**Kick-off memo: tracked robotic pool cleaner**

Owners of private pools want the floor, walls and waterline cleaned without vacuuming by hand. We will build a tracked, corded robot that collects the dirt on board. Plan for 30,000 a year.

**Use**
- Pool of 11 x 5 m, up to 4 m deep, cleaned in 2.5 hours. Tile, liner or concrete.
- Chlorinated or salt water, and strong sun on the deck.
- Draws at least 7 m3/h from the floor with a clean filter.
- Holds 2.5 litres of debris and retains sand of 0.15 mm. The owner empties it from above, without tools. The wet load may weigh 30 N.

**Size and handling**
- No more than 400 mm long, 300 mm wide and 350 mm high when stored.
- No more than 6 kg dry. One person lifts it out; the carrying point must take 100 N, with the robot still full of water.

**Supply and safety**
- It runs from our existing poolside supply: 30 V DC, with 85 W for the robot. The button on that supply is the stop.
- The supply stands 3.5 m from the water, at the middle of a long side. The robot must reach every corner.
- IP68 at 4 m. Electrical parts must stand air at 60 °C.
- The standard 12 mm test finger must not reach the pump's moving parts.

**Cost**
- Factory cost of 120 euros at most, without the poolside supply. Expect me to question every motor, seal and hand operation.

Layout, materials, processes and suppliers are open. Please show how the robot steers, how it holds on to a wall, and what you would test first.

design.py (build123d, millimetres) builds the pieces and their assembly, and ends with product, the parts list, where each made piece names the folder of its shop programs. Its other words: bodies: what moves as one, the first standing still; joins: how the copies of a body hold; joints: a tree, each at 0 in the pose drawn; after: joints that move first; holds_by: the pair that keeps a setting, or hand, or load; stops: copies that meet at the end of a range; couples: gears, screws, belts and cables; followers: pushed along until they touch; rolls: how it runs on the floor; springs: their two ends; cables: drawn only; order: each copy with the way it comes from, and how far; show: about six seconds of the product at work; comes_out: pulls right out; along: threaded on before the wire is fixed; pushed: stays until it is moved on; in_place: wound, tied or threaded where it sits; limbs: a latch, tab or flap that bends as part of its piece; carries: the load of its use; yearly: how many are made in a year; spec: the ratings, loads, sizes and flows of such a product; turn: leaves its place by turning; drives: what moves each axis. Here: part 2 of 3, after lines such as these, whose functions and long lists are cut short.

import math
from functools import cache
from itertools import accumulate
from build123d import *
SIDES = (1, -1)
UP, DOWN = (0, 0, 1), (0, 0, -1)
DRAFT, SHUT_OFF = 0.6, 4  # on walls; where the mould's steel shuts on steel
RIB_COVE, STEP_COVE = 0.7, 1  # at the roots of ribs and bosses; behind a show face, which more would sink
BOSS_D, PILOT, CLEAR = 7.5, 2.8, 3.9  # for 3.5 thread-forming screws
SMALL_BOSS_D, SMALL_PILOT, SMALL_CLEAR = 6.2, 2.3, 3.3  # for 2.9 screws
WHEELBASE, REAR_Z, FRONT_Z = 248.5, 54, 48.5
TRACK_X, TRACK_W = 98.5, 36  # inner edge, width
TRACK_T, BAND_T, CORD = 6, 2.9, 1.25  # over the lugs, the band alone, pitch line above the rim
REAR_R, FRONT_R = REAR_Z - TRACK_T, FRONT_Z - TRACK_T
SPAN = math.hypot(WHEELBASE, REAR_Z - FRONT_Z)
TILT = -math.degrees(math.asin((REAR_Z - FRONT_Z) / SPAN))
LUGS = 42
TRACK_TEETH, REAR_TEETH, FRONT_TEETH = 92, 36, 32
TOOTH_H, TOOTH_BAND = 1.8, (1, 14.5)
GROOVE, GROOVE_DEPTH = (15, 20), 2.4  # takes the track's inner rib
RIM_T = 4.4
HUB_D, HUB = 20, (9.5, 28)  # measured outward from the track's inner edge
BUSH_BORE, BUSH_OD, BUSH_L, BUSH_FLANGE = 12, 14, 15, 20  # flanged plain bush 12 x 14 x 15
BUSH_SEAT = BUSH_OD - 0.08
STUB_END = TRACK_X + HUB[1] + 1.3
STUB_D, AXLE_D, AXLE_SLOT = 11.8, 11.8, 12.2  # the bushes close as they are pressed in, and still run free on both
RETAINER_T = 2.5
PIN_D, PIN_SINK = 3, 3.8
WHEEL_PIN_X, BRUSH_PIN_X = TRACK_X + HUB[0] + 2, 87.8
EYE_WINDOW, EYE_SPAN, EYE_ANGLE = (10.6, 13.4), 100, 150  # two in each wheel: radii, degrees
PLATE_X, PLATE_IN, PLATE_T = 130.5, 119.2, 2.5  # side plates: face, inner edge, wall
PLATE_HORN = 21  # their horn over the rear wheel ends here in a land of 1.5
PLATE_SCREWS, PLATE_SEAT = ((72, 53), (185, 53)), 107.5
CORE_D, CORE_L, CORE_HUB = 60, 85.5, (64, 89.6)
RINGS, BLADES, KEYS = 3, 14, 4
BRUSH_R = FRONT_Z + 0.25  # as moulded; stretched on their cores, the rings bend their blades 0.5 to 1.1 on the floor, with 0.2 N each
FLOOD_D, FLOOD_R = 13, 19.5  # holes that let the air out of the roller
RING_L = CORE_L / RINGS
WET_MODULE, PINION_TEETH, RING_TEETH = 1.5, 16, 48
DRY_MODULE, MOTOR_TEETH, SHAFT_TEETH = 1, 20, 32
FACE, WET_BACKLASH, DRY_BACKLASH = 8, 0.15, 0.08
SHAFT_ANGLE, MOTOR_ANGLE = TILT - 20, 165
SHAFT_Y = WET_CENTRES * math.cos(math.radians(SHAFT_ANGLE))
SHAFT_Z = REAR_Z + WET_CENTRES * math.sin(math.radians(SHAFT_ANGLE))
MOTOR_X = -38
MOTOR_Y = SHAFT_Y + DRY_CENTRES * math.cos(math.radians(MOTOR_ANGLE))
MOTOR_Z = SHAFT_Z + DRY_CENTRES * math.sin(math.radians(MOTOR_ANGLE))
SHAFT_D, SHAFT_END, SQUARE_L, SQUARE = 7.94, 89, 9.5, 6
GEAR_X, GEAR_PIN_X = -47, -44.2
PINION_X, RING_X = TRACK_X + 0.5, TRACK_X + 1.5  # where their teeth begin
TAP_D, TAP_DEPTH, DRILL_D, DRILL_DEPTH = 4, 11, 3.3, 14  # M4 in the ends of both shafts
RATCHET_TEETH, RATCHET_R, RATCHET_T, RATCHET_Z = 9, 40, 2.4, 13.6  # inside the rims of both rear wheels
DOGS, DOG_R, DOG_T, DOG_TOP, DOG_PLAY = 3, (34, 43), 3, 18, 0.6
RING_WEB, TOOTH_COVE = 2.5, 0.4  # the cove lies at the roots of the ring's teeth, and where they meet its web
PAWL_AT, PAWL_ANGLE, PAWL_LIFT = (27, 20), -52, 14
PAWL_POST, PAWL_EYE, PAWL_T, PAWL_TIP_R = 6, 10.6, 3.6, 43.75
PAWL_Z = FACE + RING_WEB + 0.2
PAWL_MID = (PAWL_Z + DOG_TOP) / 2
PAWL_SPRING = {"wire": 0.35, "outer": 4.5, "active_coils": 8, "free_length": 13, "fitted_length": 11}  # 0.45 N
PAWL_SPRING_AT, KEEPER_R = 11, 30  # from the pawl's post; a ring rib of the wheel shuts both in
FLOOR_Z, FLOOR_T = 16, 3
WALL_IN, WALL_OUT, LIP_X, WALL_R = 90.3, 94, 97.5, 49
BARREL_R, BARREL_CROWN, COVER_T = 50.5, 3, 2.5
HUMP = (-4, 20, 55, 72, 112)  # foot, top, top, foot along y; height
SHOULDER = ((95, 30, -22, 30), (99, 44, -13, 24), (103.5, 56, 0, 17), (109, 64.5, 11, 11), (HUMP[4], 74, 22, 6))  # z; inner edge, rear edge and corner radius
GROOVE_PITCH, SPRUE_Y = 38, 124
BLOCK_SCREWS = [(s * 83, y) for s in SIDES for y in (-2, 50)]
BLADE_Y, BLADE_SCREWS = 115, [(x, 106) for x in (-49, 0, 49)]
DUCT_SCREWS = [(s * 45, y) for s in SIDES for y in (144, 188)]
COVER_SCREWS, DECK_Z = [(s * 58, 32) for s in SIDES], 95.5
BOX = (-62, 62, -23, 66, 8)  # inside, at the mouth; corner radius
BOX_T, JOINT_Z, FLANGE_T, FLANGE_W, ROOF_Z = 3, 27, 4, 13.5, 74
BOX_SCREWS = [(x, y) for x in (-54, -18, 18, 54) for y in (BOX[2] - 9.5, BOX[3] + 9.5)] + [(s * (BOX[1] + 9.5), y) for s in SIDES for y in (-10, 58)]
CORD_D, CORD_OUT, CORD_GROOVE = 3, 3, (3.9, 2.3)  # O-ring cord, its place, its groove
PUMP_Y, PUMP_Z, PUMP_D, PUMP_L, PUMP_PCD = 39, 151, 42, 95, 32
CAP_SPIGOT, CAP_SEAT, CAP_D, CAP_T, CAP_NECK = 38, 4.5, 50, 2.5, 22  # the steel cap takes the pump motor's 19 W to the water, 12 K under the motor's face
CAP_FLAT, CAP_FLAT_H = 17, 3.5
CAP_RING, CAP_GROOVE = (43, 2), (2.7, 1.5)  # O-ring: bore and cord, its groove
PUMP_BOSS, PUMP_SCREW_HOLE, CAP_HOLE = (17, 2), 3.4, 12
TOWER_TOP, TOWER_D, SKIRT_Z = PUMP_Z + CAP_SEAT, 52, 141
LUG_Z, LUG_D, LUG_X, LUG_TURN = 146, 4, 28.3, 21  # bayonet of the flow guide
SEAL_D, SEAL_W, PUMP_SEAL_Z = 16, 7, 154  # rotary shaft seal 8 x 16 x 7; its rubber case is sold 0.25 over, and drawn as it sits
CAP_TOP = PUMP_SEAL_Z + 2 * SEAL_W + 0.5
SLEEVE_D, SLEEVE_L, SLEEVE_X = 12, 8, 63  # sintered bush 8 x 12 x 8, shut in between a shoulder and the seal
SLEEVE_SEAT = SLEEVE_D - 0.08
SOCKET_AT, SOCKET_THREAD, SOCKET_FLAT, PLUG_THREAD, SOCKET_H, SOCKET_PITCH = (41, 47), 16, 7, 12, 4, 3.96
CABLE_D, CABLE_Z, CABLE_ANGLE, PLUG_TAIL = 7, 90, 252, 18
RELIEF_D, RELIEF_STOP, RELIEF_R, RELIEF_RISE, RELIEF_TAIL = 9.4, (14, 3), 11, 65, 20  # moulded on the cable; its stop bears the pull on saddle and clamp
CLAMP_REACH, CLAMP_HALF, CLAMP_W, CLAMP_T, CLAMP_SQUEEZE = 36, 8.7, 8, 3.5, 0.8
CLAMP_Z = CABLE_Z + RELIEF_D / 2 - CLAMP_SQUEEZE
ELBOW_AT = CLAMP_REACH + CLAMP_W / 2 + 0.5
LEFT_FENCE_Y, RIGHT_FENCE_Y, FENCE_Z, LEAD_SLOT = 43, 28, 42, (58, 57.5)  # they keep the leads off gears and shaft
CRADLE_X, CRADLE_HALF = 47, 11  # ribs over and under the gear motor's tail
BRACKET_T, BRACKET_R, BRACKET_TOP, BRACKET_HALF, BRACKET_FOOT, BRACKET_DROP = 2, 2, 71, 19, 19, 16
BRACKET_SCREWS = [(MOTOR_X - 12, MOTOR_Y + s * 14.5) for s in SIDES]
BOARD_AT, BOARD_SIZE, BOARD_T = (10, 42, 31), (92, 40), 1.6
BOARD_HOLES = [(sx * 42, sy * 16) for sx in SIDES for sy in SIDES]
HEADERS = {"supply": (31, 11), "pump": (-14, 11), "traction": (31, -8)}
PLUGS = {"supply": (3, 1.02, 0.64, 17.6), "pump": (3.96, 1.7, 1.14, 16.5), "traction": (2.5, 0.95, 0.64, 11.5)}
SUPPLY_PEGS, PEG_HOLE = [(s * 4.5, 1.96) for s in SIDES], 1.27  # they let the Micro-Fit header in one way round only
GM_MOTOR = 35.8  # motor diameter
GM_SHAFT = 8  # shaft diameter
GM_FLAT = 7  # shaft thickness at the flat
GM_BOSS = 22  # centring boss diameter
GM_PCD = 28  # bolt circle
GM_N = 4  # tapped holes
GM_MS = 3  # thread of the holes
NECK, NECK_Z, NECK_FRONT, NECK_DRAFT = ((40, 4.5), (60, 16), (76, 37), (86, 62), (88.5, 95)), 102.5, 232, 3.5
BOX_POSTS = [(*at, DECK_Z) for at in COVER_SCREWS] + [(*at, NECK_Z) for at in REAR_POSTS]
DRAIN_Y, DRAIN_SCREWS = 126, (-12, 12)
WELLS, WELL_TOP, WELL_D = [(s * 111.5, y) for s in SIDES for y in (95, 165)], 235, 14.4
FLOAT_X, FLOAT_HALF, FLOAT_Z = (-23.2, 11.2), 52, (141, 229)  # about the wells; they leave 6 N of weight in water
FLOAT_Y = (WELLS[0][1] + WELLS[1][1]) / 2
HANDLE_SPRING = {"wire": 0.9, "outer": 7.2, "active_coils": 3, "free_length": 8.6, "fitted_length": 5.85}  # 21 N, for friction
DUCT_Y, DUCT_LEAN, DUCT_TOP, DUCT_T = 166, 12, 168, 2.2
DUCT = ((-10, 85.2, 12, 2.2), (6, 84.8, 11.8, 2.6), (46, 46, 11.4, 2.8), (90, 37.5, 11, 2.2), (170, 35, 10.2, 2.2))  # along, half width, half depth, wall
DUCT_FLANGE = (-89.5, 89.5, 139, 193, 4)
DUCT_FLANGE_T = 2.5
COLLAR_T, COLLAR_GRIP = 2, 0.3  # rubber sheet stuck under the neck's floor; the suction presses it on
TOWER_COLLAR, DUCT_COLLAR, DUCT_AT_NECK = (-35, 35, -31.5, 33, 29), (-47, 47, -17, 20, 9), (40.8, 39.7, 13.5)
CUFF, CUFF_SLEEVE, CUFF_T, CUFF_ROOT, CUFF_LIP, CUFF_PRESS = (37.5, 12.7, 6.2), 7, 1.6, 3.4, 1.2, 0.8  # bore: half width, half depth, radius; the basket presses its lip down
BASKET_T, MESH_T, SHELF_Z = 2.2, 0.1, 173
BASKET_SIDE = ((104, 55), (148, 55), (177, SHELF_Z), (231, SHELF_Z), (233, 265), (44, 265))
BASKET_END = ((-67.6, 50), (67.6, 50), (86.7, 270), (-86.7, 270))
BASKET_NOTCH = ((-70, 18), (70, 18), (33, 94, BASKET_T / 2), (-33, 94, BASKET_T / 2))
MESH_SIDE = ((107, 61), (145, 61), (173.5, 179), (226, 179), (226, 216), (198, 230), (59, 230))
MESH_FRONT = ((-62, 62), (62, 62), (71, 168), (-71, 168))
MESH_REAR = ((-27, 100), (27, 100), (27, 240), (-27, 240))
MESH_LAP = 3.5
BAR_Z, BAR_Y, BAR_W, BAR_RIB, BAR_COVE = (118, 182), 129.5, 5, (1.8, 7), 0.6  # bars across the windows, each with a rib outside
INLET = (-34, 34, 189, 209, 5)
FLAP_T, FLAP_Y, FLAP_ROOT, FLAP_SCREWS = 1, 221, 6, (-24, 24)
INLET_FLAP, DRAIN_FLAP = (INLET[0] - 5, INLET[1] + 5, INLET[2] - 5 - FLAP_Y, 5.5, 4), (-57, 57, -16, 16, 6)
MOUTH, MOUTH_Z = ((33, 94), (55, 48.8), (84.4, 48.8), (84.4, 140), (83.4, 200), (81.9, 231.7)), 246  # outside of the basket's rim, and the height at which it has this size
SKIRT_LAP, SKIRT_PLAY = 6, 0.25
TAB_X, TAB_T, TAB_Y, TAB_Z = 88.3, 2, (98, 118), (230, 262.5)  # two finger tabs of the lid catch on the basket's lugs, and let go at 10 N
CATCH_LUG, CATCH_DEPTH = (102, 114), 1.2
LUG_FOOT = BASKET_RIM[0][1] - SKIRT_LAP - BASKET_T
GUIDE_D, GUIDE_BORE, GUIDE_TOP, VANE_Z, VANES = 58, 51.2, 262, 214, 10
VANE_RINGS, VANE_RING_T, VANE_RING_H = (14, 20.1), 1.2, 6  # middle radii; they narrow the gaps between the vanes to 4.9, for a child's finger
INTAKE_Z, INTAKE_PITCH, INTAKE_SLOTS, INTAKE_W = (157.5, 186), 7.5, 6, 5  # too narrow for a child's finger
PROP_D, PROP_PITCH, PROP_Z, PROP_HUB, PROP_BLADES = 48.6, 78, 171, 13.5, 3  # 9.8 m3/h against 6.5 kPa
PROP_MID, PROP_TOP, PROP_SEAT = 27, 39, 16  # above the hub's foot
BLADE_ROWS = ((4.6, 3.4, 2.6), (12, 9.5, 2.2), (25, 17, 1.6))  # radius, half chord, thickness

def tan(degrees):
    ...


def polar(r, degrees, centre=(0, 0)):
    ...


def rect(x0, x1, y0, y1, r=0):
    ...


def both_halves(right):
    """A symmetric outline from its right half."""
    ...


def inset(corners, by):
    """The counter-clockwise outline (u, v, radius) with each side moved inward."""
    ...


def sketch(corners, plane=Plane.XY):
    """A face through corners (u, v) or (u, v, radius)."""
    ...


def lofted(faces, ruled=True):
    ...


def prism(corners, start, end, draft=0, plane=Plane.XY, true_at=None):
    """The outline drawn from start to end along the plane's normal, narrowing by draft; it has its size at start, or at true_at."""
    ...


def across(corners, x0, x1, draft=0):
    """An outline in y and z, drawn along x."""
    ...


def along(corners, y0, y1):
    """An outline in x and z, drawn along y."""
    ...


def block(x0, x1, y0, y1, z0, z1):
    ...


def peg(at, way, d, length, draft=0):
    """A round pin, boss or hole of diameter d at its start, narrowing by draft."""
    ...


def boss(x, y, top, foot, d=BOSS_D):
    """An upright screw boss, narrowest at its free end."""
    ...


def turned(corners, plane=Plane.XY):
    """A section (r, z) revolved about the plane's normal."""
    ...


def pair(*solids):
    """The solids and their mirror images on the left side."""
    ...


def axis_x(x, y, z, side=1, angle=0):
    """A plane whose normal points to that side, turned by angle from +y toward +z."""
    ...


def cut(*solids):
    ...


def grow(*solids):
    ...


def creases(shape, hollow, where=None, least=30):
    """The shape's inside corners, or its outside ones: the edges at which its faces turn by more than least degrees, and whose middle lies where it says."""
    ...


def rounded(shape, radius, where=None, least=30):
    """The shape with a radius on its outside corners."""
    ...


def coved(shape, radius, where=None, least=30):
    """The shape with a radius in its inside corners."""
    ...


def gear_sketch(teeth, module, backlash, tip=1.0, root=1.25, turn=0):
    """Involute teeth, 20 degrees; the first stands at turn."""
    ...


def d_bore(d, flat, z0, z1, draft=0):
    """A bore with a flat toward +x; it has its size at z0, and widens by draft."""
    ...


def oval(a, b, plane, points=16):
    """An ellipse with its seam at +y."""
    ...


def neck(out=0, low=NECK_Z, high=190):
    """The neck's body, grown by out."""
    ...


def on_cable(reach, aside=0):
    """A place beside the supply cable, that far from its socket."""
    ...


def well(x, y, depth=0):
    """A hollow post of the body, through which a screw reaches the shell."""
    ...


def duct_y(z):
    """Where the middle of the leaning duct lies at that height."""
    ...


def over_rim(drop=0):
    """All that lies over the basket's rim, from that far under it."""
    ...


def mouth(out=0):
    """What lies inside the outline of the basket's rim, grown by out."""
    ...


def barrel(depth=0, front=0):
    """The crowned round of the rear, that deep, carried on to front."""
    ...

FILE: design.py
def cover_form(depth=0):
    """Barrel and shoulders of the rear cover, with the neck's bed sunk in, that deep."""
    shoulder = lofted([sketch(inset(rect(x, 140, y, HUMP[2] + (HUMP[4] - z) * 2.2, r), depth * 0.55), Plane.XY.offset(z - depth)) for z, x, y, r in SHOULDER], False)
    return (barrel(depth, 85) + pair(shoulder & block(0, 98, -30, 84, 60, 120))) - neck(0.6 + depth, DECK_Z + COVER_T - depth, 130)


def drain_slot(out=0):
    return along(inset(both_halves([(70, REAR_Z - 7), (57.5, REAR_Z + 5.5)]), -out), -70, -30)


def make_rear_cover():
    with BuildPart() as cover:
        add(coved(cover_form(), COVER_T / 2, lambda p: abs(p.X) < WALL_IN))
        add(block(-WALL_IN, WALL_IN, -60, 63, REAR_Z + 0.2, 130), mode=Mode.INTERSECT)
        cut(rounded(cover_form(COVER_T), COVER_T / 2, lambda p: p.Z > DECK_Z and p.Y < 70 and abs(p.X) < 95), drain_slot())
        cut(prism(both_halves([(0, -14, 60), (50, 4, 6), (50, 46, 3), (74, 46, 3), (74, 70, 0)]), 85, 125))
        cut(*(peg((x, y, DECK_Z), UP, CLEAR + 0.4, 5) for x, y in COVER_SCREWS))
        cut(peg((*on_cable(ELBOW_AT + 13), 90), UP, RELIEF_D + 4, 30))  # way for the cable's bend relief
        for k in range(-2, 3):
            x = k * GROOVE_PITCH
            r, reach = BARREL_R - BARREL_CROWN * (x / WALL_IN) ** 2, 6
            centre = polar(reach + 0.9, 138 + 180, (0, REAR_Z))
            vee = sketch([(r + reach, 0), (r + reach + 2, 2), (r + reach + 2, -2)], Plane.XZ)
            cut(axis_x(x, *centre, 1, 138 - 33) * Solid.revolve(vee, 66, Axis.Z))
    return cover.part


def plate_form(depth=0, cove=0):
    """The right side plate as a full body, that deep; as its hollow, it has a cove where face and rim meet."""
    gap, edge = 0.7, lambda y: 2 * REAR_Z - TRACK_T + 2 * y * tan(TILT) - 0.7
    outline = [(27, TRACK_T + gap), (221, TRACK_T + gap), (221, edge(221)), (PLATE_HORN, edge(PLATE_HORN))]
    face = block(PLATE_IN - 5 - depth, PLATE_X - depth, 0, WHEELBASE, 0, 110)
    swell = lofted([oval(a, b, axis_x(x - depth, 126, 10)) for a, b, x in ((88, 26, PLATE_X - 0.6), (70, 16, PLATE_X + 1.4), (40, 6, PLATE_X + 2.6))], False)
    form = face + swell
    wheels = []
    for y, z, r in ((0, REAR_Z, REAR_R), (WHEELBASE, FRONT_Z, FRONT_R)):
        form += turned([(r - 1, PLATE_X - 4 - depth), (r + 18, PLATE_X - 4 - depth), (r + 18, PLATE_X - 1 - depth), (r + 7, PLATE_X + 3.8 - depth, 6), (r - 1, PLATE_X + 3.2 - depth)], axis_x(0, y, z))
        rim, low, top = r + 1 + depth, PLATE_IN - 10, PLATE_X + 3.6 - depth
        wheels.append(turned([(0, low), (rim, low), (rim + (top - low) * tan(1), top, cove), (rim + 3, top + 0.2), (0, top + 3)], axis_x(0, y, z)))
    form &= across(inset(outline, depth), PLATE_IN - 2 - depth, 140, 1)
    if cove:
        form = rounded(form, cove, lambda p: p.X > PLATE_X - depth - 1 and 30 < p.Y < 217 and not 10 < p.Z < 88, 40)
    return form - wheels


def make_right_side_plate():
    with BuildPart() as plate:
        add(plate_form())
        cut(plate_form(PLATE_T, STEP_COVE), block(100, PLATE_IN, 0, 260, 0, 110))
        grow(*(peg((PLATE_SEAT, y, z), (1, 0, 0), 12, PLATE_X - 1 - PLATE_SEAT, -DRAFT) for y, z in PLATE_SCREWS))
        cut(*(turned([(0, PLATE_SEAT), (CLEAR / 2 + 0.2, PLATE_SEAT), (CLEAR / 2 + 0.2, PLATE_SEAT + PLATE_T), (4, PLATE_SEAT + PLATE_T), (4.3, 136), (0, 136)], axis_x(0, y, z)) for y, z in PLATE_SCREWS))
    return plate.part


def make_left_side_plate():
    with BuildPart() as plate:
        add(make_right_side_plate().mirror(Plane.YZ))
    return plate.part


def make_float():
    with BuildPart() as foam:
        add(prism(rect(*FLOAT_X, -FLOAT_HALF, FLOAT_HALF, 4), *FLOAT_Z, DRAFT))
        cut(*(well(0, y - FLOAT_Y, -0.1) for _, y in WELLS[:2]))
    return foam.part


# ---------------------------------------------------------------- tracks, wheels and brush

def loop(lift, z=0, span=SPAN):
    """The outline round both wheels, that far above their rims; x runs from the rear axle to the front one."""
    lean, rear, front = 90 + TILT, REAR_R + lift, FRONT_R + lift
    a, b, c, d = polar(rear, lean), polar(rear, -lean), polar(front, -lean, (span, 0)), polar(front, lean, (span, 0))
    edges = [Edge.make_three_point_arc(a, (-rear, 0), b), Edge.make_line(b, c), Edge.make_three_point_arc(c, (span + front, 0), d), Edge.make_line(d, a)]
    return Plane.XY.offset(z) * Face(Wire(edges))


def on_loop(share, span):
    """The plane on the rims' outline at that share of the pitch line, from the rear over the top: x along, z outward."""
    lean = 90 + TILT
    runs = [math.radians(180 - lean) * (REAR_R + CORD), span * math.cos(math.radians(TILT)), math.radians(lean) * (FRONT_R + CORD)]
    s, way = min(share, 1 - share) * 2 * sum(runs), 1 if share <= 0.5 else -1
    if s < runs[0]:
        angle = 180 - math.degrees(s / (REAR_R + CORD))
        x, y = polar(REAR_R, angle)
    elif s < runs[0] + runs[1]:
        angle = lean
        x, y = polar(s - runs[0], lean - 90, polar(REAR_R, lean))
    else:
        angle = lean - math.degrees((s - runs[0] - runs[1]) / (FRONT_R + CORD))
        x, y = polar(FRONT_R, angle, (span, 0))
    return Plane((x, way * y, 0), x_dir=(*polar(1, way * angle + 90), 0), z_dir=(*polar(1, way * angle), 0))


def lug_face(out, z):
    """A forked rib of the tread, seen from above; its stem points to -y."""
    flank = [(2.2 + out, -19), (3.1 + out, -8), (5.9 + out, 3), (7.6 + out, 19)]
    fork = [(3.9 - out, 19), (2.9 - out, 6), (1.7 - out, 0.2 + out), (0, -1.3 + out)]
    left = lambda points: [(-x, y) for x, y in points if x]
    edges = [Edge.make_spline(flank), Edge.make_line(flank[-1], fork[0]), Edge.make_spline(fork + left(fork)[::-1]),
             Edge.make_line(left(fork)[0], left(flank)[-1]), Edge.make_spline(left(flank)), Edge.make_line(left(flank)[0], flank[0])]
    return Plane.XY.offset(z) * Face(Wire(edges))


def make_track(span=SPAN):
    """As it lies stretched over the wheels; with FREE_SPAN, as it leaves its mould."""
    band = lambda *rows: lofted([loop(lift, z, span) for lift, z in rows])
    with BuildPart() as track:
        lug = lofted([lug_face(0.6, 1), lug_face(-0.05, TRACK_T + 0.5)])
        lugs = [on_loop(k / LUGS, span) * lug.rotate(Axis.Z, 180 * (k + 1)).moved(Location((0, TRACK_W / 2, 0))) for k in range(LUGS)]
        crown = band((BAND_T + 1, 0), (TRACK_T, 2.5), (TRACK_T, TRACK_W - 2.5), (BAND_T + 1, TRACK_W))
        extrude(loop(BAND_T, 0, span), TRACK_W, dir=UP)
        grow(*(crown & lug for lug in lugs))
        extrude(loop(0, 0, span), TRACK_W, dir=UP, mode=Mode.SUBTRACT)
        rib = (GROOVE[0] + 0.5, GROOVE[1] - 0.5)
        grow(band((1, rib[0]), (1, rib[1])) - band((0.2 - GROOVE_DEPTH, rib[0] - 1), (0.2 - GROOVE_DEPTH, rib[1] + 1)))
        tooth = along([(-1.1, -TOOTH_H), (1.1, -TOOTH_H), (2.1, 0.6), (-2.1, 0.6)], TOOTH_BAND[0], rib[0] + 1)
        grow(*(on_loop(k / TRACK_TEETH, span) * tooth for k in range(TRACK_TEETH)))
    return track.part


def wheel(r, teeth, driven):
    """z runs outward from the track's inner edge."""
    inner, hub, (foot, seat) = r - RIM_T, HUB_D / 2, HUB
    with BuildPart() as part:
        section = [(BUSH_SEAT / 2, seat - 8), (BUSH_OD / 2 + 0.1, foot), (hub - 0.2, foot), (hub, seat - 2.6), (15.2, seat - 2.6, 2), (16.4, 32.3, 2), (23, 33.7, 12), (r - 11, 33.6, 30), (inner, 32.2, 1),
                   (inner + 0.55, 0.5), (r - 0.2, 0.5), (r - 0.05, GROOVE[0]), (r - GROOVE_DEPTH, GROOVE[0] + 0.2), (r - GROOVE_DEPTH, GROOVE[1] - 0.2), (r, GROOVE[1]),
                   (r - 0.2, TRACK_W + 0.2, 1), (r - 2.2, TRACK_W + 0.2, 0.6), (r - 3, TRACK_W - 1.2), (r - 11, TRACK_W + 0.4, 34), (22, TRACK_W + 0.6, 14), (13.6, 34, 3.5),
                   (12.4, seat), (BUSH_SEAT / 2 + 0.5, seat), (BUSH_SEAT / 2, seat - 0.5)]
        with BuildSketch(Plane.XZ):
            add(sketch(section))
        revolve(axis=Axis.Z)
        with PolarLocations(0, teeth):
            cut(prism([(r - TOOTH_H - 0.3, -1.6), (r + 0.5, -2.7), (r + 0.5, 2.7), (r - TOOTH_H - 0.3, 1.6)], 0, GROOVE[0] + 0.5, DRAFT))
        with PolarLocations(0, 2, EYE_ANGLE - EYE_SPAN / 2):
            near, far = EYE_WINDOW
            add(Solid.revolve(sketch([(near, seat - 3), (far, seat - 3), (far + 0.3, TRACK_W), (near - 0.3, TRACK_W)], Plane.XZ), EYE_SPAN, Axis.Z), mode=Mode.SUBTRACT)
        with PolarLocations(0, 6, 30):
            add(prism(rect(hub - 1, inner + 1, -0.7, 0.7), 20, 34.5, -DRAFT) - peg((0, 0, seat - 1.3), UP, 30.6, 10))
        if driven:
            with PolarLocations(0, RATCHET_TEETH):
                add(prism(rect(RATCHET_R, inner + 1, -RATCHET_T / 2, RATCHET_T / 2), RATCHET_Z, 34, -DRAFT))
            add(turned([(KEEPER_R - 0.7, 20), (KEEPER_R + 0.7, 20), (KEEPER_R + 0.86, 34.5), (KEEPER_R - 0.86, 34.5)]))
        else:
            cut(prism(rect(-12, 12, -PIN_D / 2 - 0.05, PIN_D / 2 + 0.05), foot + 3.9, foot - 1, -DRAFT))  # takes the axle's pin
    return part.part


def make_rear_wheel():
    return wheel(REAR_R, REAR_TEETH, True)


def make_front_wheel():
    return wheel(FRONT_R, FRONT_TEETH, False)


def make_hub_retainer():
    with BuildPart() as cap:
        with BuildSketch(Plane.XZ):
            add(sketch([(2.3, 0), (10, 0), (9.9, RETAINER_T - 0.5, 0.8), (6.6, RETAINER_T), (6.4, 6.6, 0.6), (4.6, 6.6), (4.5, RETAINER_T), (2.3, RETAINER_T)]))
        revolve(axis=Axis.Z)
        cut(prism(rect(-8, 8, -1, 1), 3.5, 8, -2))
    return cap.part


def coil(spring):
    with BuildPart() as tube:
        with BuildSketch():
            Circle(spring["outer"] / 2)
            Circle(spring["outer"] / 2 - spring["wire"], mode=Mode.SUBTRACT)
        extrude(amount=spring["fitted_length"])
    return tube.part


def make_pawl_spring():
    return coil(PAWL_SPRING)


def make_handle_spring():
    return coil(HANDLE_SPRING)


def ring_gear(fittings):
    """z = 0 where the teeth begin."""
    outer, back = RING_TEETH * WET_MODULE / 2 + 5, FACE + RING_WEB
    with BuildPart() as ring:
        with BuildSketch(Plane.XZ):
            add(sketch([(12, 0), (outer + 0.1, 0), (outer - 0.05, back, 1), (12.6, back, RING_WEB / 2), (12.5, DOG_TOP + 0.2), (HUB_D / 2 + 0.2, DOG_TOP + 0.2), (HUB_D / 2 + 0.1, FACE), (12, FACE)]))
        revolve(axis=Axis.Z)
        grow(*fittings)
        spaces = Solid.extrude(gear_sketch(RING_TEETH, WET_MODULE, -WET_BACKLASH, 1.25, 0.7), (0, 0, FACE))
        cut(rounded(spaces, TOOTH_COVE, lambda p: p.Z > 1))
    return ring.part


def make_ring_gear():
    """Pairs of dogs hold teeth of the left wheel between them."""
    flanks = (-RATCHET_T / 2 - 0.1 - DOG_T, RATCHET_T / 2 + DOG_PLAY)
    dogs = [prism(rect(*DOG_R, v, v + DOG_T), 0, DOG_TOP, DRAFT, true_at=RATCHET_Z) for v in flanks]
    return ring_gear([dog.rotate(Axis.Z, 360 * k / DOGS) for k in range(DOGS) for dog in dogs])


ON_PAWL = Location(PAWL_AT, PAWL_ANGLE)  # x runs from the pawl's post to its tip, y outward
SPRING_FOOT = -PAWL_T / 2 - PAWL_SPRING["fitted_length"]


def make_steering_ring_gear():
    """It carries the pawl's post, the seat of its spring, and a stop that keeps it in until the wheel is on."""
    root, half = FACE + 1, PAWL_SPRING["outer"] / 2 + 0.25
    post = turned([(0, root), (PAWL_POST / 2 + 0.03, root), (PAWL_POST / 2 - 0.06, DOG_TOP - 0.4), (PAWL_POST / 2 - 0.45, DOG_TOP), (1.25, DOG_TOP), (1.15, PAWL_Z), (0, PAWL_Z)])
    seat = prism(rect(PAWL_SPRING_AT - half - 1.8, PAWL_SPRING_AT + half + 1.8, SPRING_FOOT - 2, SPRING_FOOT + 4), root, DOG_TOP, DRAFT)
    seat -= prism(rect(PAWL_SPRING_AT - half, PAWL_SPRING_AT + half, SPRING_FOOT, SPRING_FOOT + 5), PAWL_MID - half, DOG_TOP + 1, -DRAFT)
    stop = prism(rect(7, 10, PAWL_T / 2 + 0.12, PAWL_T / 2 + 2.2), root, DOG_TOP, DRAFT, true_at=PAWL_MID)
    return ring_gear([ON_PAWL * fitting for fitting in (post, seat, stop)])


def make_pawl():
    """Drawn about the wheel's axis, as it lies on its ring gear; its load turns it into the corner of tooth and rim."""
    with BuildPart() as pawl:
        for face in (PAWL_Z, DOG_TOP):
            way, height = (0, 0, face - PAWL_MID), abs(face - PAWL_MID)
            tip = prism(rect(0, 50, RATCHET_T / 2 + 0.08, 30), PAWL_MID, face, DRAFT) & peg((0, 0, PAWL_MID), way, 2 * PAWL_TIP_R, height, DRAFT)
            grow(ON_PAWL * peg((0, 0, PAWL_MID), way, PAWL_EYE, height, DRAFT), (ON_PAWL * prism(rect(0, 30, -PAWL_T / 2, PAWL_T / 2), PAWL_MID, face, DRAFT)) & tip)
        add(ON_PAWL * peg((PAWL_SPRING_AT, 0, PAWL_MID), (0, -1, 0), PAWL_SPRING["outer"] - 2 * PAWL_SPRING["wire"] - 0.1, PAWL_T / 2 + 2.5, 3))  # holds the spring
        cut(peg((*PAWL_AT, PAWL_Z), UP, PAWL_POST + 0.25, 10))
    return pawl.part


def make_pinion():
    """z = 0 on the end of the cross shaft."""
    start = PINION_X - SHAFT_END
    with BuildPart() as pinion:
        with BuildSketch(Plane.XZ):
            add(sketch([(0, -SQUARE_L), (7.3, -SQUARE_L), (7.6, start + 1), (0, start + 1)]))
        revolve(axis=Axis.Z)
        extrude(Plane.XY.offset(start) * gear_sketch(PINION_TEETH, WET_MODULE, WET_BACKLASH), FACE, dir=UP)
        half = SQUARE / 2 + 0.02
        cut(prism(rect(-half, half, -half, half, 0.6), 0, -SQUARE_L, -DRAFT), peg((0, 0, -SQUARE_L), UP, 8.4, 1.1, 45))
        cut(turned([(0, 0), (2.2, 0), (2.2, 3), (4.5, 3), (4.6, start + 2.6), (7.3, start + 2.6), (7.4, start + FACE), (0, start + FACE)]))
    return pinion.part


def make_motor_gear():
    with BuildPart() as gear:
        extrude(gear_sketch(MOTOR_TEETH, DRY_MODULE, DRY_BACKLASH), FACE, dir=UP)
        cut(motor_gear_bore(0, FACE))
    return gear.part


def motor_gear_bore(z0, z1):
    """A slip fit, for retaining compound: the gearbox bears no pressing."""
    return d_bore(GM_SHAFT + 0.04, GM_FLAT - GM_SHAFT / 2 + 0.02, z0, z1)


def make_shaft_gear():
    """z runs to the left from the teeth's inner face."""
    pin = GEAR_X - GEAR_PIN_X
    with BuildPart() as gear:
        extrude(gear_sketch(SHAFT_TEETH, DRY_MODULE, DRY_BACKLASH, turn=SHAFT_ANGLE + 180 - MOTOR_ANGLE), FACE, dir=UP)
        cut(peg((0, 0, 0), UP, 23.6, 2.6, 2), peg((0, 0, FACE), DOWN, 23.6, 2.6, 2))
        add(turned([(3, pin - 1.7), (6.9, pin - 1.7), (7.1, FACE / 2), (6.9, GEAR_X + BOX[1] - 0.8), (3, GEAR_X + BOX[1] - 0.8)]))
        cut(*(peg((0, 0, FACE / 2), way, SHAFT_D + 0.04, 15, -DRAFT) for way in (UP, DOWN)))
        cut(prism(rect(-PIN_D / 2 - 0.03, PIN_D / 2 + 0.03, -8, 8), pin + PIN_D / 2 + 0.05, pin - 3, -DRAFT))
    return gear.part


def shaft_blank(d, half):
    """A ground shaft along z with a tapped hole in each end."""
    point = DRILL_DEPTH + DRILL_D / 2 / tan(59)
    end = [(0, half - point), (DRILL_D / 2, half - DRILL_DEPTH), (DRILL_D / 2, half - TAP_DEPTH), (TAP_D / 2, half - TAP_DEPTH), (TAP_D / 2, half), (d / 2 - 0.5, half), (d / 2, half - 0.5)]
    return sketch([*((r, -z) for r, z in end), *reversed(end)], Plane.XZ)


def pin_hole(d, way, z):
    """Across a shaft of diameter d, with a countersink where the pin goes in."""
    at = (-way[0] * d / 2, -way[1] * d / 2, z)
    return peg(at, way, PIN_D, d + 1) + peg(at, way, PIN_SINK, (PIN_SINK - PIN_D) / 2 + 0.2, 45)


def make_cross_shaft():
    with BuildPart() as shaft:
        revolve(shaft_blank(SHAFT_D, SHAFT_END), Axis.Z)
        with Locations(*((0, 0, s * SHAFT_END) for s in SIDES)), PolarLocations(SQUARE / 2 + 2, 4):
            Box(4, 10, 2 * (SQUARE_L + 0.5), mode=Mode.SUBTRACT)
        cut(pin_hole(SHAFT_D, (0, 1, 0), GEAR_PIN_X))
    return shaft.part


def make_front_axle():
    with BuildPart() as axle:
        revolve(shaft_blank(AXLE_D, STUB_END), Axis.Z)
        cut(*(pin_hole(AXLE_D, (-1, 0, 0), z) for z in (WHEEL_PIN_X, -BRUSH_PIN_X, BRUSH_PIN_X)))
    return axle.part

def make_brush_core():
    """Half of the roller; z runs outward from the robot's middle."""
    r, bore, (foot, end) = CORE_D / 2, AXLE_D / 2 + 0.09, CORE_HUB
    small = r - CORE_L * tan(0.65)
    with BuildPart() as core:
        with BuildSketch(Plane.XZ):
            add(sketch([(r - 2.5, 0), (r, 0), (small, CORE_L, 1.5), (9.1, CORE_L), (9, end), (6.5, end), (bore + 0.05, end - 0.5), (bore, CORE_L - 1.2), (bore + 0.22, foot + 0.5), (6.7, foot), (8.75, foot),
                        (9, CORE_L - 2.5), (small - 2.5, CORE_L - 2.5, 1)]))
        revolve(axis=Axis.Z)
        with PolarLocations(0, KEYS):
            add(prism(rect(r - 2.4, r + 0.9, -1.9, 1.9), 0, CORE_L - 3, DRAFT))
        with Locations((0, 0, CORE_L)), PolarLocations(FLOOD_R, KEYS):
            Cylinder(FLOOD_D / 2, 6, mode=Mode.SUBTRACT)
        with PolarLocations(0, KEYS, 45):
            add(prism(rect(8, small - 1.5, -0.7, 0.7), foot + 2, CORE_L - 1, -DRAFT))
        cut(prism(rect(-10, 10, -PIN_D / 2 - 0.03, PIN_D / 2 + 0.03), BRUSH_PIN_X - PIN_D / 2 - 0.05, end + 1, -DRAFT))
    return core.part


def make_brush_ring():
    bore = CORE_D / 2 - 1.1
    with BuildPart() as ring:
        with BuildSketch():
            Circle(bore + 3)
            with PolarLocations(0, BLADES):
                Polygon((bore + 2, -0.9), (BRUSH_R, -0.5), (BRUSH_R, 0.5), (bore + 2, 0.9), align=None)
            Circle(bore, mode=Mode.SUBTRACT)
            with PolarLocations(bore, KEYS):
                Rectangle(3, 3.4, mode=Mode.SUBTRACT)
        extrude(amount=RING_L - 0.4)
    return ring.part


def make_suction_blade():
    with BuildPart() as blade:
        add(across([(BLADE_Y - 15, FLOOR_Z - 2.5), (BLADE_Y - 1.3, FLOOR_Z - 2.5, 1), (BLADE_Y - 0.7, 1), (BLADE_Y + 0.7, 1), (BLADE_Y + 1.3, FLOOR_Z), (BLADE_Y - 15, FLOOR_Z)], -88, 88))
        cut(*(along([(x - 1.2, 0), (x + 1.2, 0), (x + 0.8, 10), (x - 0.8, 10)], BLADE_Y - 3, BLADE_Y + 3) for x in range(-72, 73, 16)))
        cut(*(peg((x, y, FLOOR_Z), DOWN, CLEAR, 3) for x, y in BLADE_SCREWS))
    return blade.part


# ---------------------------------------------------------------- motor block

def box_form(depth=0):
    """Box and tower, that far in from their outside."""
    outline = inset(rect(*BOX), depth - BOX_T)
    foot = TOWER_D + 2 * (SKIRT_Z - ROOF_Z + 5) * tan(DRAFT) - 2 * depth
    tower = peg((0, PUMP_Y, ROOF_Z - 5), UP, foot, TOWER_TOP - depth * CAP_SEAT / BOX_T - ROOF_Z + 5, DRAFT)
    roof = ROOF_Z + BOX_T - depth
    form = prism(outline, JOINT_Z - depth, roof, DRAFT, true_at=JOINT_Z) + tower
    if depth:
        return rounded(form, BOX_T / 2, lambda p: p.Z > roof - 1)
    return rounded(coved(form, BOX_T / 2), 1.5 * BOX_T, lambda p: abs(p.Z - roof) < 1)


def cradle(foot, tip):
    """A rib that reaches from foot to tip, and stops 0.25 short of the gear motor's can."""
    rib = prism(rect(CRADLE_X - 1.1, CRADLE_X + 1.1, MOTOR_Y - CRADLE_HALF, MOTOR_Y + CRADLE_HALF), foot, tip, DRAFT)
    return rib - peg((CRADLE_X - 5, MOTOR_Y, MOTOR_Z), (1, 0, 0), GM_MOTOR + 0.5, 10)


def make_motor_box():
    flange_top, roof = JOINT_Z + FLANGE_T, ROOF_Z + BOX_T
    with BuildPart() as box:
        add(box_form())
        add(prism(inset(rect(*BOX), -FLANGE_W), JOINT_Z, flange_top, DRAFT))
        fillet(creases(box.part, True), BOX_T / 2)
        grow(*(prism(rect(*sorted((x * 0.86, x * 1.06)), y - 6, y + 6, 3), JOINT_Z, flange_top, DRAFT) for x, y in BLOCK_SCREWS))
        grow(*(boss(x, y, flange_top + 8, flange_top - 1, BOSS_D - 0.3) for x, y in BOX_SCREWS))
        side_end = SLEEVE_X + SLEEVE_L + SEAL_W + 0.5
        grow(*pair(peg((side_end, SHAFT_Y, SHAFT_Z), (-1, 0, 0), 20.6, side_end - BOX[1] - 1, -DRAFT)))
        grow(*(boss(x, y, top, roof - 1) for x, y, top in BOX_POSTS))
        fillet(creases(box.part, True, lambda p: p.Z > SHAFT_Z - 12), RIB_COVE)
        rib = prism(rect(20, LUG_X - 0.1, PUMP_Y - LUG_D / 2, PUMP_Y + LUG_D / 2), SKIRT_Z - 0.2, roof - 1, -DRAFT)
        grow(*pair(rib, peg((LUG_X, PUMP_Y, LUG_Z), (-1, 0, 0), LUG_D, 6)))
        clamp_posts = [on_cable(CLAMP_REACH, s * CLAMP_HALF) for s in SIDES]
        stop = -CLAMP_W / 2
        saddle = prism(rect(stop, stop + 2.4, -CLAMP_HALF, CLAMP_HALF), CLAMP_Z, roof - 1, -DRAFT, true_at=CABLE_Z)
        saddle -= across([(s * (RELIEF_D / 2 + lean), z, r) for s, lean, z, r in ((-1, 0, CABLE_Z - RELIEF_D / 2, 4.6), (1, 0, CABLE_Z - RELIEF_D / 2, 4.6), (1, 0.15, CLAMP_Z + 1, 0), (-1, 0.15, CLAMP_Z + 1, 0))], -6, 0)
        gussets = [along([(2, roof - 1), (19, roof - 1), (19, roof + 1), (2, CLAMP_Z - 1)], -12, 12) & prism(rect(0, 21, v - 0.9, v + 0.9), CLAMP_Z, roof - 1, -DRAFT) for v in (-CLAMP_HALF, CLAMP_HALF)]
        grow(*(boss(x, y, CLAMP_Z, roof - 1) for x, y in clamp_posts), *(Location(on_cable(CLAMP_REACH), CABLE_ANGLE) * part for part in (saddle, *gussets)))
        cut(box_form(BOX_T), *(peg((x, y, CLAMP_Z), DOWN, PILOT + 0.1, 16, 0.7) for x, y in clamp_posts))
        can = PUMP_D / 2
        stay = along([(can + 0.85, ROOF_Z), (can + 4, ROOF_Z), (can + 3.2, PUMP_Z + 0.5), (can + 0.15, PUMP_Z + 0.5)], -3, 3) & prism(rect(0, 30, -0.5, 0.5), ROOF_Z, PUMP_Z + 1, -0.5)
        grow(cradle(ROOF_Z + 1, MOTOR_Z + 13), *(Location((0, PUMP_Y), 90 + 120 * k) * stay for k in range(3)))  # they catch the motors in a fall
        slot_x, slot_z = LEAD_SLOT
        fences = [prism(rect(*sorted((s * (can + 3), s * (BOX[1] + 1))), y - 0.6, y + 0.6), FENCE_Z, ROOF_Z + 1, -DRAFT) for s, y in ((-1, LEFT_FENCE_Y), (1, RIGHT_FENCE_Y))]
        grow(fences[0], fences[1] - prism(rect(slot_x - 1, slot_x + 1, 20, 36), slot_z, FENCE_Z - 1, -DRAFT))
        grow(*(boss(x, y, BRACKET_TOP, ROOF_Z + 1, SMALL_BOSS_D + 0.6) for x, y in BRACKET_SCREWS), *(boss(x, y, roof + 5.5, roof - 1, SMALL_BOSS_D + 0.6) for x, y in BRACKET_SCREWS))
        cut(*(peg((x, y, BRACKET_TOP), UP, SMALL_PILOT, 9.3) for x, y in BRACKET_SCREWS))
        cut(*(peg((x, y, top), DOWN, PILOT + 0.1, 12, 0.7) for x, y, top in BOX_POSTS), *(peg((x, y, ROOF_Z), UP, 4, top - 14 - ROOF_Z, 1) for x, y, top in BOX_POSTS))
        cut(*(peg((x, y, JOINT_Z), UP, PILOT + 0.1, 13, 0.7) for x, y in BOX_SCREWS), *(peg((x, y, JOINT_Z), UP, CLEAR + 0.5, 5) for x, y in BLOCK_SCREWS[::2]))
        cut(*(prism(rect(x - 2.3, x + 2.3, y - 1.87, y + 1.87, 1.8), JOINT_Z, JOINT_Z + 5) for x, y in BLOCK_SCREWS[1::2]))  # these slots set the pinions' mesh
        seal = SLEEVE_X + SLEEVE_L
        cut(*pair(turned([(0, 55), (4.6, 55), (4.6, SLEEVE_X), (SLEEVE_SEAT / 2, SLEEVE_X), (SLEEVE_SEAT / 2, seal - 0.4), (SLEEVE_SEAT / 2 + 0.4, seal), (SEAL_D / 2, seal), (SEAL_D / 2, side_end - 0.5), (SEAL_D / 2 + 0.3, side_end), (0, side_end)], axis_x(0, SHAFT_Y, SHAFT_Z))))
        groove, (width, depth) = CAP_RING[0] / 2, CAP_GROOVE
        cut(turned(rect(groove, groove + width, TOWER_TOP - depth, TOWER_TOP + 1), Plane((0, PUMP_Y, 0))))
        key, seat = PUMP_Z + CAP_FLAT_H - 0.3, CAP_SPIGOT / 2 + 0.12
        cut(Location((0, PUMP_Y), 90) * d_bore(CAP_SPIGOT + 0.15, CAP_FLAT + 0.08, PUMP_Z, key, DRAFT),
            turned([(0, key), (seat, key), (seat, TOWER_TOP - 0.5), (seat + 0.5, TOWER_TOP), (0, TOWER_TOP)], Plane((0, PUMP_Y, 0))))
        cut(Location(SOCKET_AT) * d_bore(SOCKET_THREAD + 0.2, SOCKET_FLAT + 0.1, ROOF_Z, roof))
    return box.part


def make_pump_cap():
    """z = 0 on the pump motor's face. The motor's screws clamp steel on steel, and the tower's rim lies between motor and flange."""
    spigot, neck, bore, (pilot, pilot_depth) = CAP_SPIGOT / 2, CAP_NECK / 2, SEAL_D / 2, PUMP_BOSS
    flange, floor, top = CAP_SEAT + CAP_T, PUMP_SEAL_Z - PUMP_Z, CAP_TOP - PUMP_Z
    with BuildPart() as cap:
        with BuildSketch(Plane.XZ):
            add(sketch([(pilot / 2 + 0.35, 0), (spigot - 0.5, 0), (spigot, 0.5), (spigot, CAP_SEAT), (CAP_D / 2, CAP_SEAT), (CAP_D / 2, flange - 0.5), (CAP_D / 2 - 0.5, flange), (neck, flange, 0.5), (neck, top - 0.5), (neck - 0.5, top),
                        (bore + 0.3, top), (bore, top - 0.5), (bore, floor), (CAP_HOLE / 2, floor), (CAP_HOLE / 2, pilot_depth), (pilot / 2 + 0.05, pilot_depth), (pilot / 2 + 0.05, 0.3)]))
        revolve(axis=Axis.Z)
        cut(block(-spigot, spigot, CAP_FLAT, spigot + 1, 0, CAP_FLAT_H))
        with GridLocations(PUMP_PCD, 0, 2, 1):
            Cylinder(PUMP_SCREW_HOLE / 2, 2 * flange, mode=Mode.SUBTRACT)
    return cap.part


def make_bottom_plate():
    under = JOINT_Z - FLANGE_T
    x, y, z = BOARD_AT
    with BuildPart() as plate:
        add(prism(inset(rect(*BOX), -FLANGE_W), JOINT_Z, under, DRAFT))
        add(prism(inset(rect(*BOX), 0.25), JOINT_Z, JOINT_Z + 3, 3) - prism(inset(rect(*BOX), 2.2), JOINT_Z, JOINT_Z + 3, -3))  # pilot
        width, depth = CORD_GROOVE
        cut(prism(inset(rect(*BOX), -CORD_OUT - width / 2), JOINT_Z - depth, JOINT_Z) - prism(inset(rect(*BOX), -CORD_OUT + width / 2), JOINT_Z - depth, JOINT_Z))
        add(prism(inset(rect(*BOX), -3.5), under, FLOOR_Z + 1, 1) - prism(inset(rect(*BOX), -1), under, FLOOR_Z + 1, -1))
        grow(*(prism(rect(k * 25 - 1.2, k * 25 + 1.2, BOX[2] - 2, BOX[3] + 2), under, FLOOR_Z + 1, 1) for k in (-1.5, -0.5, 0.5, 1.5)))
        grow(cradle(JOINT_Z - 1, MOTOR_Z - 13), *(boss(x + u, y + v, z, JOINT_Z - 1, SMALL_BOSS_D) for u, v in BOARD_HOLES))
        grow(*(boss(x + u, y + v, under - 3, under + 1, SMALL_BOSS_D) for u, v in BOARD_HOLES))  # close the screw holes
        cut(*(peg((x + u, y + v, z), DOWN, SMALL_PILOT, 8.5) for u, v in BOARD_HOLES), *(peg((u, v, under), UP, CLEAR, FLANGE_T) for u, v in BOX_SCREWS))
    return plate.part


def make_cable_clamp():
    with BuildPart() as clamp:
        add(prism(rect(-CLAMP_W / 2, CLAMP_W / 2, -CLAMP_HALF - 4, CLAMP_HALF + 4, 3.5), 0, CLAMP_T, 1))
        with GridLocations(0, 2 * CLAMP_HALF, 1, 2):
            Cylinder(CLEAR / 2, 2 * CLAMP_T, mode=Mode.SUBTRACT)
    return clamp.part


def make_motor_bracket():
    """The upright stands on the gear motor's face, z = 0; y is up, and the foot turns to +z."""
    top, t, r = BRACKET_TOP - MOTOR_Z, BRACKET_T, BRACKET_R
    with BuildPart() as bracket:
        add(across([(-BRACKET_DROP, 0), (top, 0, r + t), (top, BRACKET_FOOT), (top - t, BRACKET_FOOT), (top - t, t, r), (-BRACKET_DROP, t)], -BRACKET_HALF, BRACKET_HALF))
        fillet(bracket.edges().filter_by(Axis.Z).group_by(Axis.Y)[0] + bracket.edges().filter_by(Axis.Y).group_by(Axis.Z)[-1], 3)
        with BuildSketch():
            Circle(GM_BOSS / 2 + 0.05)
            with PolarLocations(GM_PCD / 2, GM_N, 45):
                SlotCenterPoint((-2, 0), (0, 0), GM_MS + 0.2)
        extrude(amount=t, mode=Mode.SUBTRACT)
        cut(*(peg((y - MOTOR_Y, top, MOTOR_X - x), (0, -1, 0), 3.1, t) for x, y in BRACKET_SCREWS))
    return bracket.part


def make_control_board():
    with BuildPart() as board:
        with BuildSketch():
            RectangleRounded(*BOARD_SIZE, 2)
            with Locations(*BOARD_HOLES):
                Circle(1.6, mode=Mode.SUBTRACT)
            for name, (pitch, hole, *_) in PLUGS.items():
                with Locations(HEADERS[name]), GridLocations(pitch, 0, 2, 1):
                    Circle(hole / 2, mode=Mode.SUBTRACT)
            with Locations(HEADERS["supply"]), Locations(*SUPPLY_PEGS):
                Circle(PEG_HOLE / 2, mode=Mode.SUBTRACT)
        extrude(amount=BOARD_T)
    return board.part


# ---------------------------------------------------------------- water way

DUCT_PLANE = Plane((0, DUCT_Y, FLOOR_Z), x_dir=(1, 0, 0), z_dir=(0, *polar(1, 90 - DUCT_LEAN)))


def level(z0, z1):
    """The layer between two heights, as the leaning duct sees it."""
    return block(-200, 200, 0, 330, z0, z1).moved(DUCT_PLANE.location.inverse())


def duct_form(share):
    """The duct's passage, grown by that share of its wall."""
    return lofted([sketch(rect(-a - t * share, a + t * share, -b - DUCT_T * share, b + DUCT_T * share, 4 + DUCT_T * share), Plane.XY.offset(z)) for z, a, b, t in DUCT])


def duct_spot(x, y, z):
    return DUCT_PLANE.to_local_coords(Vector(x, y, z))


def make_inlet_duct():
    """z runs up the duct, which leans forward."""
    under = FLOOR_Z - DUCT_FLANGE_T
    x0, x1, y0, y1, r = DUCT_FLANGE
    with BuildPart() as duct:
        add(duct_form(1) & level(under, DUCT_TOP))
        add(prism(rect(x0, x1, duct_spot(0, y0, under).Y, duct_spot(0, y1, under).Y, r), -20, 20) & level(under, FLOOR_Z))
        cut(duct_form(0))
        cut(*(peg(duct_spot(x, y, FLOOR_Z - DUCT_FLANGE_T / 2) - Vector(0, 0, 3), UP, 4.5, 6) for x, y in DUCT_SCREWS))
    return duct.part


def round_duct(low, high, out_low, out_high):
    """The duct's end between two heights, grown by so much at each."""
    a, b, r = CUFF
    faces = [sketch(inset(rect(-a, a, duct_y(z) - b, duct_y(z) + b, r), -out), Plane.XY.offset(z)) for z, out in ((low, out_low), (high, out_high))]
    return lofted(faces).moved(DUCT_PLANE.location.inverse())


def make_duct_cuff():
    """Stretched on the duct's end. Its lip points inward, so that the dirty water presses it on the basket."""
    foot, web, tip = DUCT_TOP - CUFF_SLEEVE, DUCT_TOP + CUFF_LIP, SHELF_Z + CUFF_PRESS
    with BuildPart() as cuff:
        grow(round_duct(foot, DUCT_TOP, CUFF_T, CUFF_T), round_duct(DUCT_TOP, web, CUFF_ROOT, CUFF_ROOT), round_duct(web, tip, CUFF_ROOT, CUFF_LIP - 1))
        cut(round_duct(foot, DUCT_TOP, 0, 0), round_duct(DUCT_TOP, web, -2, -2), round_duct(web, tip, CUFF_ROOT - CUFF_LIP, -1))
    return cuff.part


def collar(outline, opening):
    with BuildPart() as sheet:
        with BuildSketch():
            add(sketch(rect(*outline)))
            add(sketch(opening), mode=Mode.SUBTRACT)
        extrude(amount=COLLAR_T)
    return sheet.part


def tower_opening():
    """Round the tower and its two ribs."""
    grown = (SKIRT_Z - NECK_Z) * tan(DRAFT) - COLLAR_GRIP
    r, rib, half = TOWER_D / 2 + grown, LUG_X + grown, LUG_D / 2 + grown
    start = math.degrees(math.asin(half / r))
    quarter = [(rib, half), polar(r, start), (*polar(r / math.cos(math.radians(45 - start / 2)), 45 + start / 2), r - 0.2)]
    return both_halves([*((x, -y, *more) for x, y, *more in reversed(quarter)), *quarter])


def duct_opening():
    """The leaning duct is wider behind than in front."""
    rear, front, half = (size - COLLAR_GRIP for size in DUCT_AT_NECK)
    return both_halves([(rear, -half, CUFF[2]), (front, half, CUFF[2])])


def make_tower_collar():
    return collar(TOWER_COLLAR, tower_opening())


def make_duct_collar():
    return collar(DUCT_COLLAR, duct_opening())


def basket_form(depth=0):
    """The basket as a full body, that deep."""
    hull = across(inset(BASKET_SIDE, depth), -100, 100) & along(inset(BASKET_END, depth), 30, 240)
    form = coved(hull - prism(inset(BASKET_NOTCH, -depth), 280, 50, -1, true_at=250), BASKET_T / 2 + depth)
    return rounded(form, 1.5 * BASKET_T - depth, lambda p: p.Z < BASKET_SIDE[-1][1] - 1, 10)


def mesh_planes():
    """Inner faces of the basket's right, front and rear walls; each normal points out of the basket."""
    (x0, z0), (x1, z1) = inset(BASKET_END, BASKET_T)[1][:2], inset(BASKET_END, BASKET_T)[2][:2]
    (y0, h0), (y1, h1) = inset(BASKET_SIDE, BASKET_T)[1][:2], inset(BASKET_SIDE, BASKET_T)[2][:2]
    return {"side": Plane((x0, 0, z0), x_dir=(0, 1, 0), z_dir=(z1 - z0, 0, x0 - x1)),
            "front": Plane((0, y0, h0), x_dir=(-1, 0, 0), z_dir=(0, h1 - h0, y0 - y1)),
            "rear": Plane((0, BASKET_NOTCH[2][1] + BASKET_T, 250), x_dir=(1, 0, 0), z_dir=(0, -1, -tan(1)))}


def mesh_outline(wall):
    """A mesh panel's corners in its own plane."""
    plane = mesh_planes()[wall]
    return [(u, (z - plane.origin.Z) / plane.y_dir.Z, 2) for u, z in {"side": MESH_SIDE, "front": MESH_FRONT, "rear": MESH_REAR}[wall]]


def mesh(wall):
    with BuildPart() as panel:
        extrude(sketch(mesh_outline(wall)), MESH_T, dir=UP)
    return panel.part


def make_side_mesh():
    return mesh("side")


def make_front_mesh():
    return mesh("front")


def make_rear_mesh():
    return mesh("rear")


def mesh_places():
    """Right, left, front and rear panel."""
    planes = mesh_planes()
    right = planes["side"].offset(MESH_T)
    left = Plane((-right.origin.X, 0, right.origin.Z), x_dir=(0, 1, 0), z_dir=(right.z_dir.X, 0, -right.z_dir.Z))
    return [(planes["side"].location, "side"), (left.location, "side"), (planes["front"].location, "front"), (planes["rear"].location, "rear")]


def side_ribs():
    """They stand out from the bars of the right wall, and bear the pump's 6.5 kPa."""
    (x0, z0), (x1, z1), (t, height) = BASKET_END[1], BASKET_END[2], BAR_RIB
    wall = lambda z: x0 + (x1 - x0) * (z - z0) / (z1 - z0)
    (y0, h0), (y1, h1) = BASKET_SIDE[0], BASKET_SIDE[-1]
    ribs = []
    for z, front in zip(BAR_Z, (159, 228)):
        x, rear = wall(z), y0 + (y1 - y0) * (z - h0) / (h1 - h0) + 3
        plan = prism([(x - 1, rear), (x + height, rear + 12), (x + height, front - 12), (x - 1, front)], z - t, z + t)
        ribs.append(plan & across(rect(30, 240, z - t / 2, z + t / 2), x - 1, x + height + 1, DRAFT))
    low, high = NECK_Z + 4, LUG_FOOT + 1
    upright = along([(wall(low) - 1, low), (wall(BAR_Z[0]) + height, BAR_Z[0]), (wall(BAR_Z[1]) + height, BAR_Z[1]), (wall(high) + 1.5, high), (wall(high) - 1, high)], BAR_Y - t, BAR_Y + t)
    return [*ribs, upright & across(rect(BAR_Y - t / 2 - 0.1, BAR_Y + t / 2 + 0.1, 90, 260), 70, 90, DRAFT)]


def front_rib():
    (y0, z0), (y1, z1), (t, height), z = BASKET_SIDE[1], BASKET_SIDE[2], BAR_RIB, BAR_Z[0]
    y = y0 + (y1 - y0) * (z - z0) / (z1 - z0)
    plan = prism(both_halves([(62, y - 1), (46, y + height)]), z - t, z + t)
    return plan & prism(rect(-70, 70, z - t / 2, z + t / 2), -y + 1, -y - height - 1, DRAFT, Plane.XZ)


def make_basket():
    with BuildPart() as basket:
        *level_ribs, upright = side_ribs()
        grow(*(coved(basket_form() + ribs, BAR_COVE) for ribs in ([*pair(*level_ribs), front_rib()], pair(upright))))
        cut(over_rim(SKIRT_LAP) - mouth())
        flange = (mouth(BASKET_T) & over_rim(SKIRT_LAP + BASKET_T)) - over_rim(SKIRT_LAP)
        tip = TAB_X + CATCH_DEPTH
        lug = along([(MOUTH[2][0], LUG_FOOT), (tip, LUG_FOOT), (tip, LUG_FOOT + 0.8), (tip - 1.4, LUG_FOOT + BASKET_T), (MOUTH[2][0], LUG_FOOT + BASKET_T)], *CATCH_LUG)
        grow(flange, (mouth() & over_rim(SKIRT_LAP + 1)) - over_rim(-1), *pair(lug))
        cut(basket_form(BASKET_T), over_rim())
        bars = [block(-100, 100, 30, 240, z - BAR_W / 2, z + BAR_W / 2) for z in BAR_Z]
        side = across(inset(MESH_SIDE, MESH_LAP), 60, 95) - bars - block(50, 100, BAR_Y - BAR_W / 2, BAR_Y + BAR_W / 2, 50, 250)
        front = along(inset(MESH_FRONT, MESH_LAP), 140, 180) - bars - block(-BAR_W / 2, BAR_W / 2, 130, 190, 50, 180)
        rear = along(inset(MESH_REAR, MESH_LAP), 85, 101) - bars[1:]
        cut(*pair(*side.solids()), front - block(-70, 70, 130, 190, 50, 60), rear)
        cut(*(place * prism(mesh_outline(wall), 0, MESH_T) for place, wall in mesh_places()))
        grow(*(boss(x, FLAP_Y, SHELF_Z - 7, SHELF_Z + 1, SMALL_BOSS_D) for x in FLAP_SCREWS))
        cut(prism(rect(*INLET), SHELF_Z, SHELF_Z + BASKET_T), *(peg((x, FLAP_Y, SHELF_Z + BASKET_T), DOWN, SMALL_PILOT, 10) for x in FLAP_SCREWS))
    return basket.part


def make_inlet_flap():
    with BuildPart() as flap:
        with BuildSketch():
            add(sketch(rect(*INLET_FLAP)))
            with Locations(*((x, 0) for x in FLAP_SCREWS)):
                Circle(SMALL_CLEAR / 2, mode=Mode.SUBTRACT)
        extrude(amount=FLAP_T)
    return flap.part


def make_drain_flap():
    with BuildPart() as flap:
        with BuildSketch():
            add(sketch(rect(*DRAIN_FLAP)))
            with Locations(*((x, 0) for x in DRAIN_SCREWS)):
                Circle(SMALL_CLEAR / 2, mode=Mode.SUBTRACT)
        extrude(amount=FLAP_T)
    return flap.part


def intake_slots(x0, x1):
    places = [INTAKE_PITCH * (k - (INTAKE_SLOTS - 1) / 2) for k in range(INTAKE_SLOTS)]
    return [across(rect(y - INTAKE_W / 2, y + INTAKE_W / 2, *INTAKE_Z, 2.2), x0, x1) for y in places]


def bayonet_slot():
    """The lug comes up the entry, and turns over a bump to its end."""
    entry, half = LUG_X * math.sin(math.radians(LUG_TURN)) - 0.3, LUG_D / 2 + 0.15
    return across([(entry - half - 0.5, SKIRT_Z - 1), (entry + half + 0.5, SKIRT_Z - 1), (entry + half + 0.5, LUG_Z + half, 1), (-half, LUG_Z + half, 2), (-half, LUG_Z - half, 2),
                   (1.2, LUG_Z - half), (2.2, LUG_Z - half + 0.45), (4, LUG_Z - half), (entry - half - 0.5, LUG_Z - half)], 18, GUIDE_D)


def make_flow_guide():
    """Pump tube with its intake slots and vanes; a twist by hand locks it on the tower, the way the water swirls."""
    r, bore = GUIDE_D / 2, GUIDE_BORE / 2
    with BuildPart() as guide:
        with BuildSketch(Plane.XZ):
            add(sketch([(TOWER_D / 2 + 0.35, SKIRT_Z + 0.5), (TOWER_D / 2 + 0.85, SKIRT_Z), (r, SKIRT_Z), (r, GUIDE_TOP), (bore + 0.85, GUIDE_TOP), (bore, VANE_Z)]))
            add(sketch([(0, VANE_Z), (7, VANE_Z), (6.6, 246), (4.9, 246), (4.5, VANE_Z + 2.2), (0, VANE_Z + 2.2)]))
            foot, tip = VANE_RING_T / 2, VANE_RING_T / 2 - VANE_RING_H * tan(DRAFT)
            for middle in VANE_RINGS:
                add(sketch([(middle - foot, VANE_Z), (middle + foot, VANE_Z), (middle + tip, VANE_Z + VANE_RING_H), (middle - tip, VANE_Z + VANE_RING_H)]))
        revolve(axis=Axis.Z)
        with PolarLocations(0, VANES, 90):
            add(prism(rect(5.8, bore + 1.5, -0.95, 0.95), VANE_Z, 244, DRAFT))
        cut(*intake_slots(-r - 1, r + 1), bayonet_slot(), bayonet_slot().rotate(Axis.Z, 180))
    return guide.part


def blade_line(r, half, lift=0):
    """The ends of a blade's chord, seen along its radius."""
    slope = -PROP_PITCH / (2 * math.pi * max(r, BLADE_ROWS[1][0]))
    return [(v, PROP_MID + v * slope + lift * math.hypot(1, slope)) for v in (-half, half)]


def blade_section(r, half, t):
    """A plate that tapers to 1 at both edges."""
    sides = []
    for s in (-1, 1):
        edges, middle = blade_line(r, half, s * 0.5), blade_line(r, 0.55 * half, s * t / 2)
        sides += [edges[0], *middle, edges[1]][::-s]
    return sketch(sides, Plane.YZ.offset(r))


def make_propeller():
    """z = 0 on the slinger; turning counter-clockwise, seen from above, it drives the water up."""
    r = PROP_HUB / 2
    with BuildPart() as propeller:
        blade = lofted([blade_section(*row) for row in BLADE_ROWS])
        with PolarLocations(0, PROP_BLADES):
            add(blade & peg((0, 0, 0), UP, PROP_D, PROP_TOP))
        with BuildSketch(Plane.XZ):
            add(sketch([(0, 0), (r - 0.45, 0), (r, PROP_MID), (r - 0.15, PROP_TOP), (0, PROP_TOP)]))
        revolve(axis=Axis.Z)
        cut(d_bore(6.02, 2.52, PROP_SEAT, 0, DRAFT), peg((0, 0, 0), UP, 7, 0.5, 45))
        cut(turned([(0, PROP_SEAT), (1.7, PROP_SEAT), (1.7, PROP_SEAT + 3), (3.2, PROP_SEAT + 3), (3.5, PROP_TOP), (0, PROP_TOP)]))
    return propeller.part


# ---------------------------------------------------------------- bought parts

def pan_screw(d, length, head, height, tip):
    with BuildPart() as screw:
        with BuildSketch(Plane.XZ):
            add(sketch([(0, -length), (tip[0] / 2, -length), (d / 2, tip[1] - length), (d / 2, 0), (head / 2, 0), (head / 2, height, 0.5 * height), (0, height)]))
        revolve(axis=Axis.Z)
        with BuildSketch(Plane.XY.offset(height)):
            Rectangle(head * 0.55, head * 0.12)
            Rectangle(head * 0.12, head * 0.55)
        extrude(amount=-0.55 * height, mode=Mode.SUBTRACT)
    return screw.part


def make_tapping_screw(d=3.5, length=13):
    return pan_screw(d, length, 1.9 * d, 0.83 * d, (0.2 * d, 0.8 * d))


def make_machine_screw(d, length):
    return pan_screw(d, length, {3: 5.6, 4: 8}[d], {3: 2.4, 4: 3.1}[d], (0.78 * d, 0.12 * d))


def make_ring(bore, outside, height):
    """Washers and plain bushes."""
    with BuildPart() as ring:
        with BuildSketch():
            Circle(outside / 2)
            Circle(bore / 2, mode=Mode.SUBTRACT)
        extrude(amount=height)
    return ring.part


def make_pin(d, length):
    with BuildPart() as pin:
        Cylinder(d / 2, length, align=(Align.CENTER, Align.CENTER, Align.MIN))
        chamfer(pin.edges().filter_by(GeomType.CIRCLE), d / 10)
    return pin.part
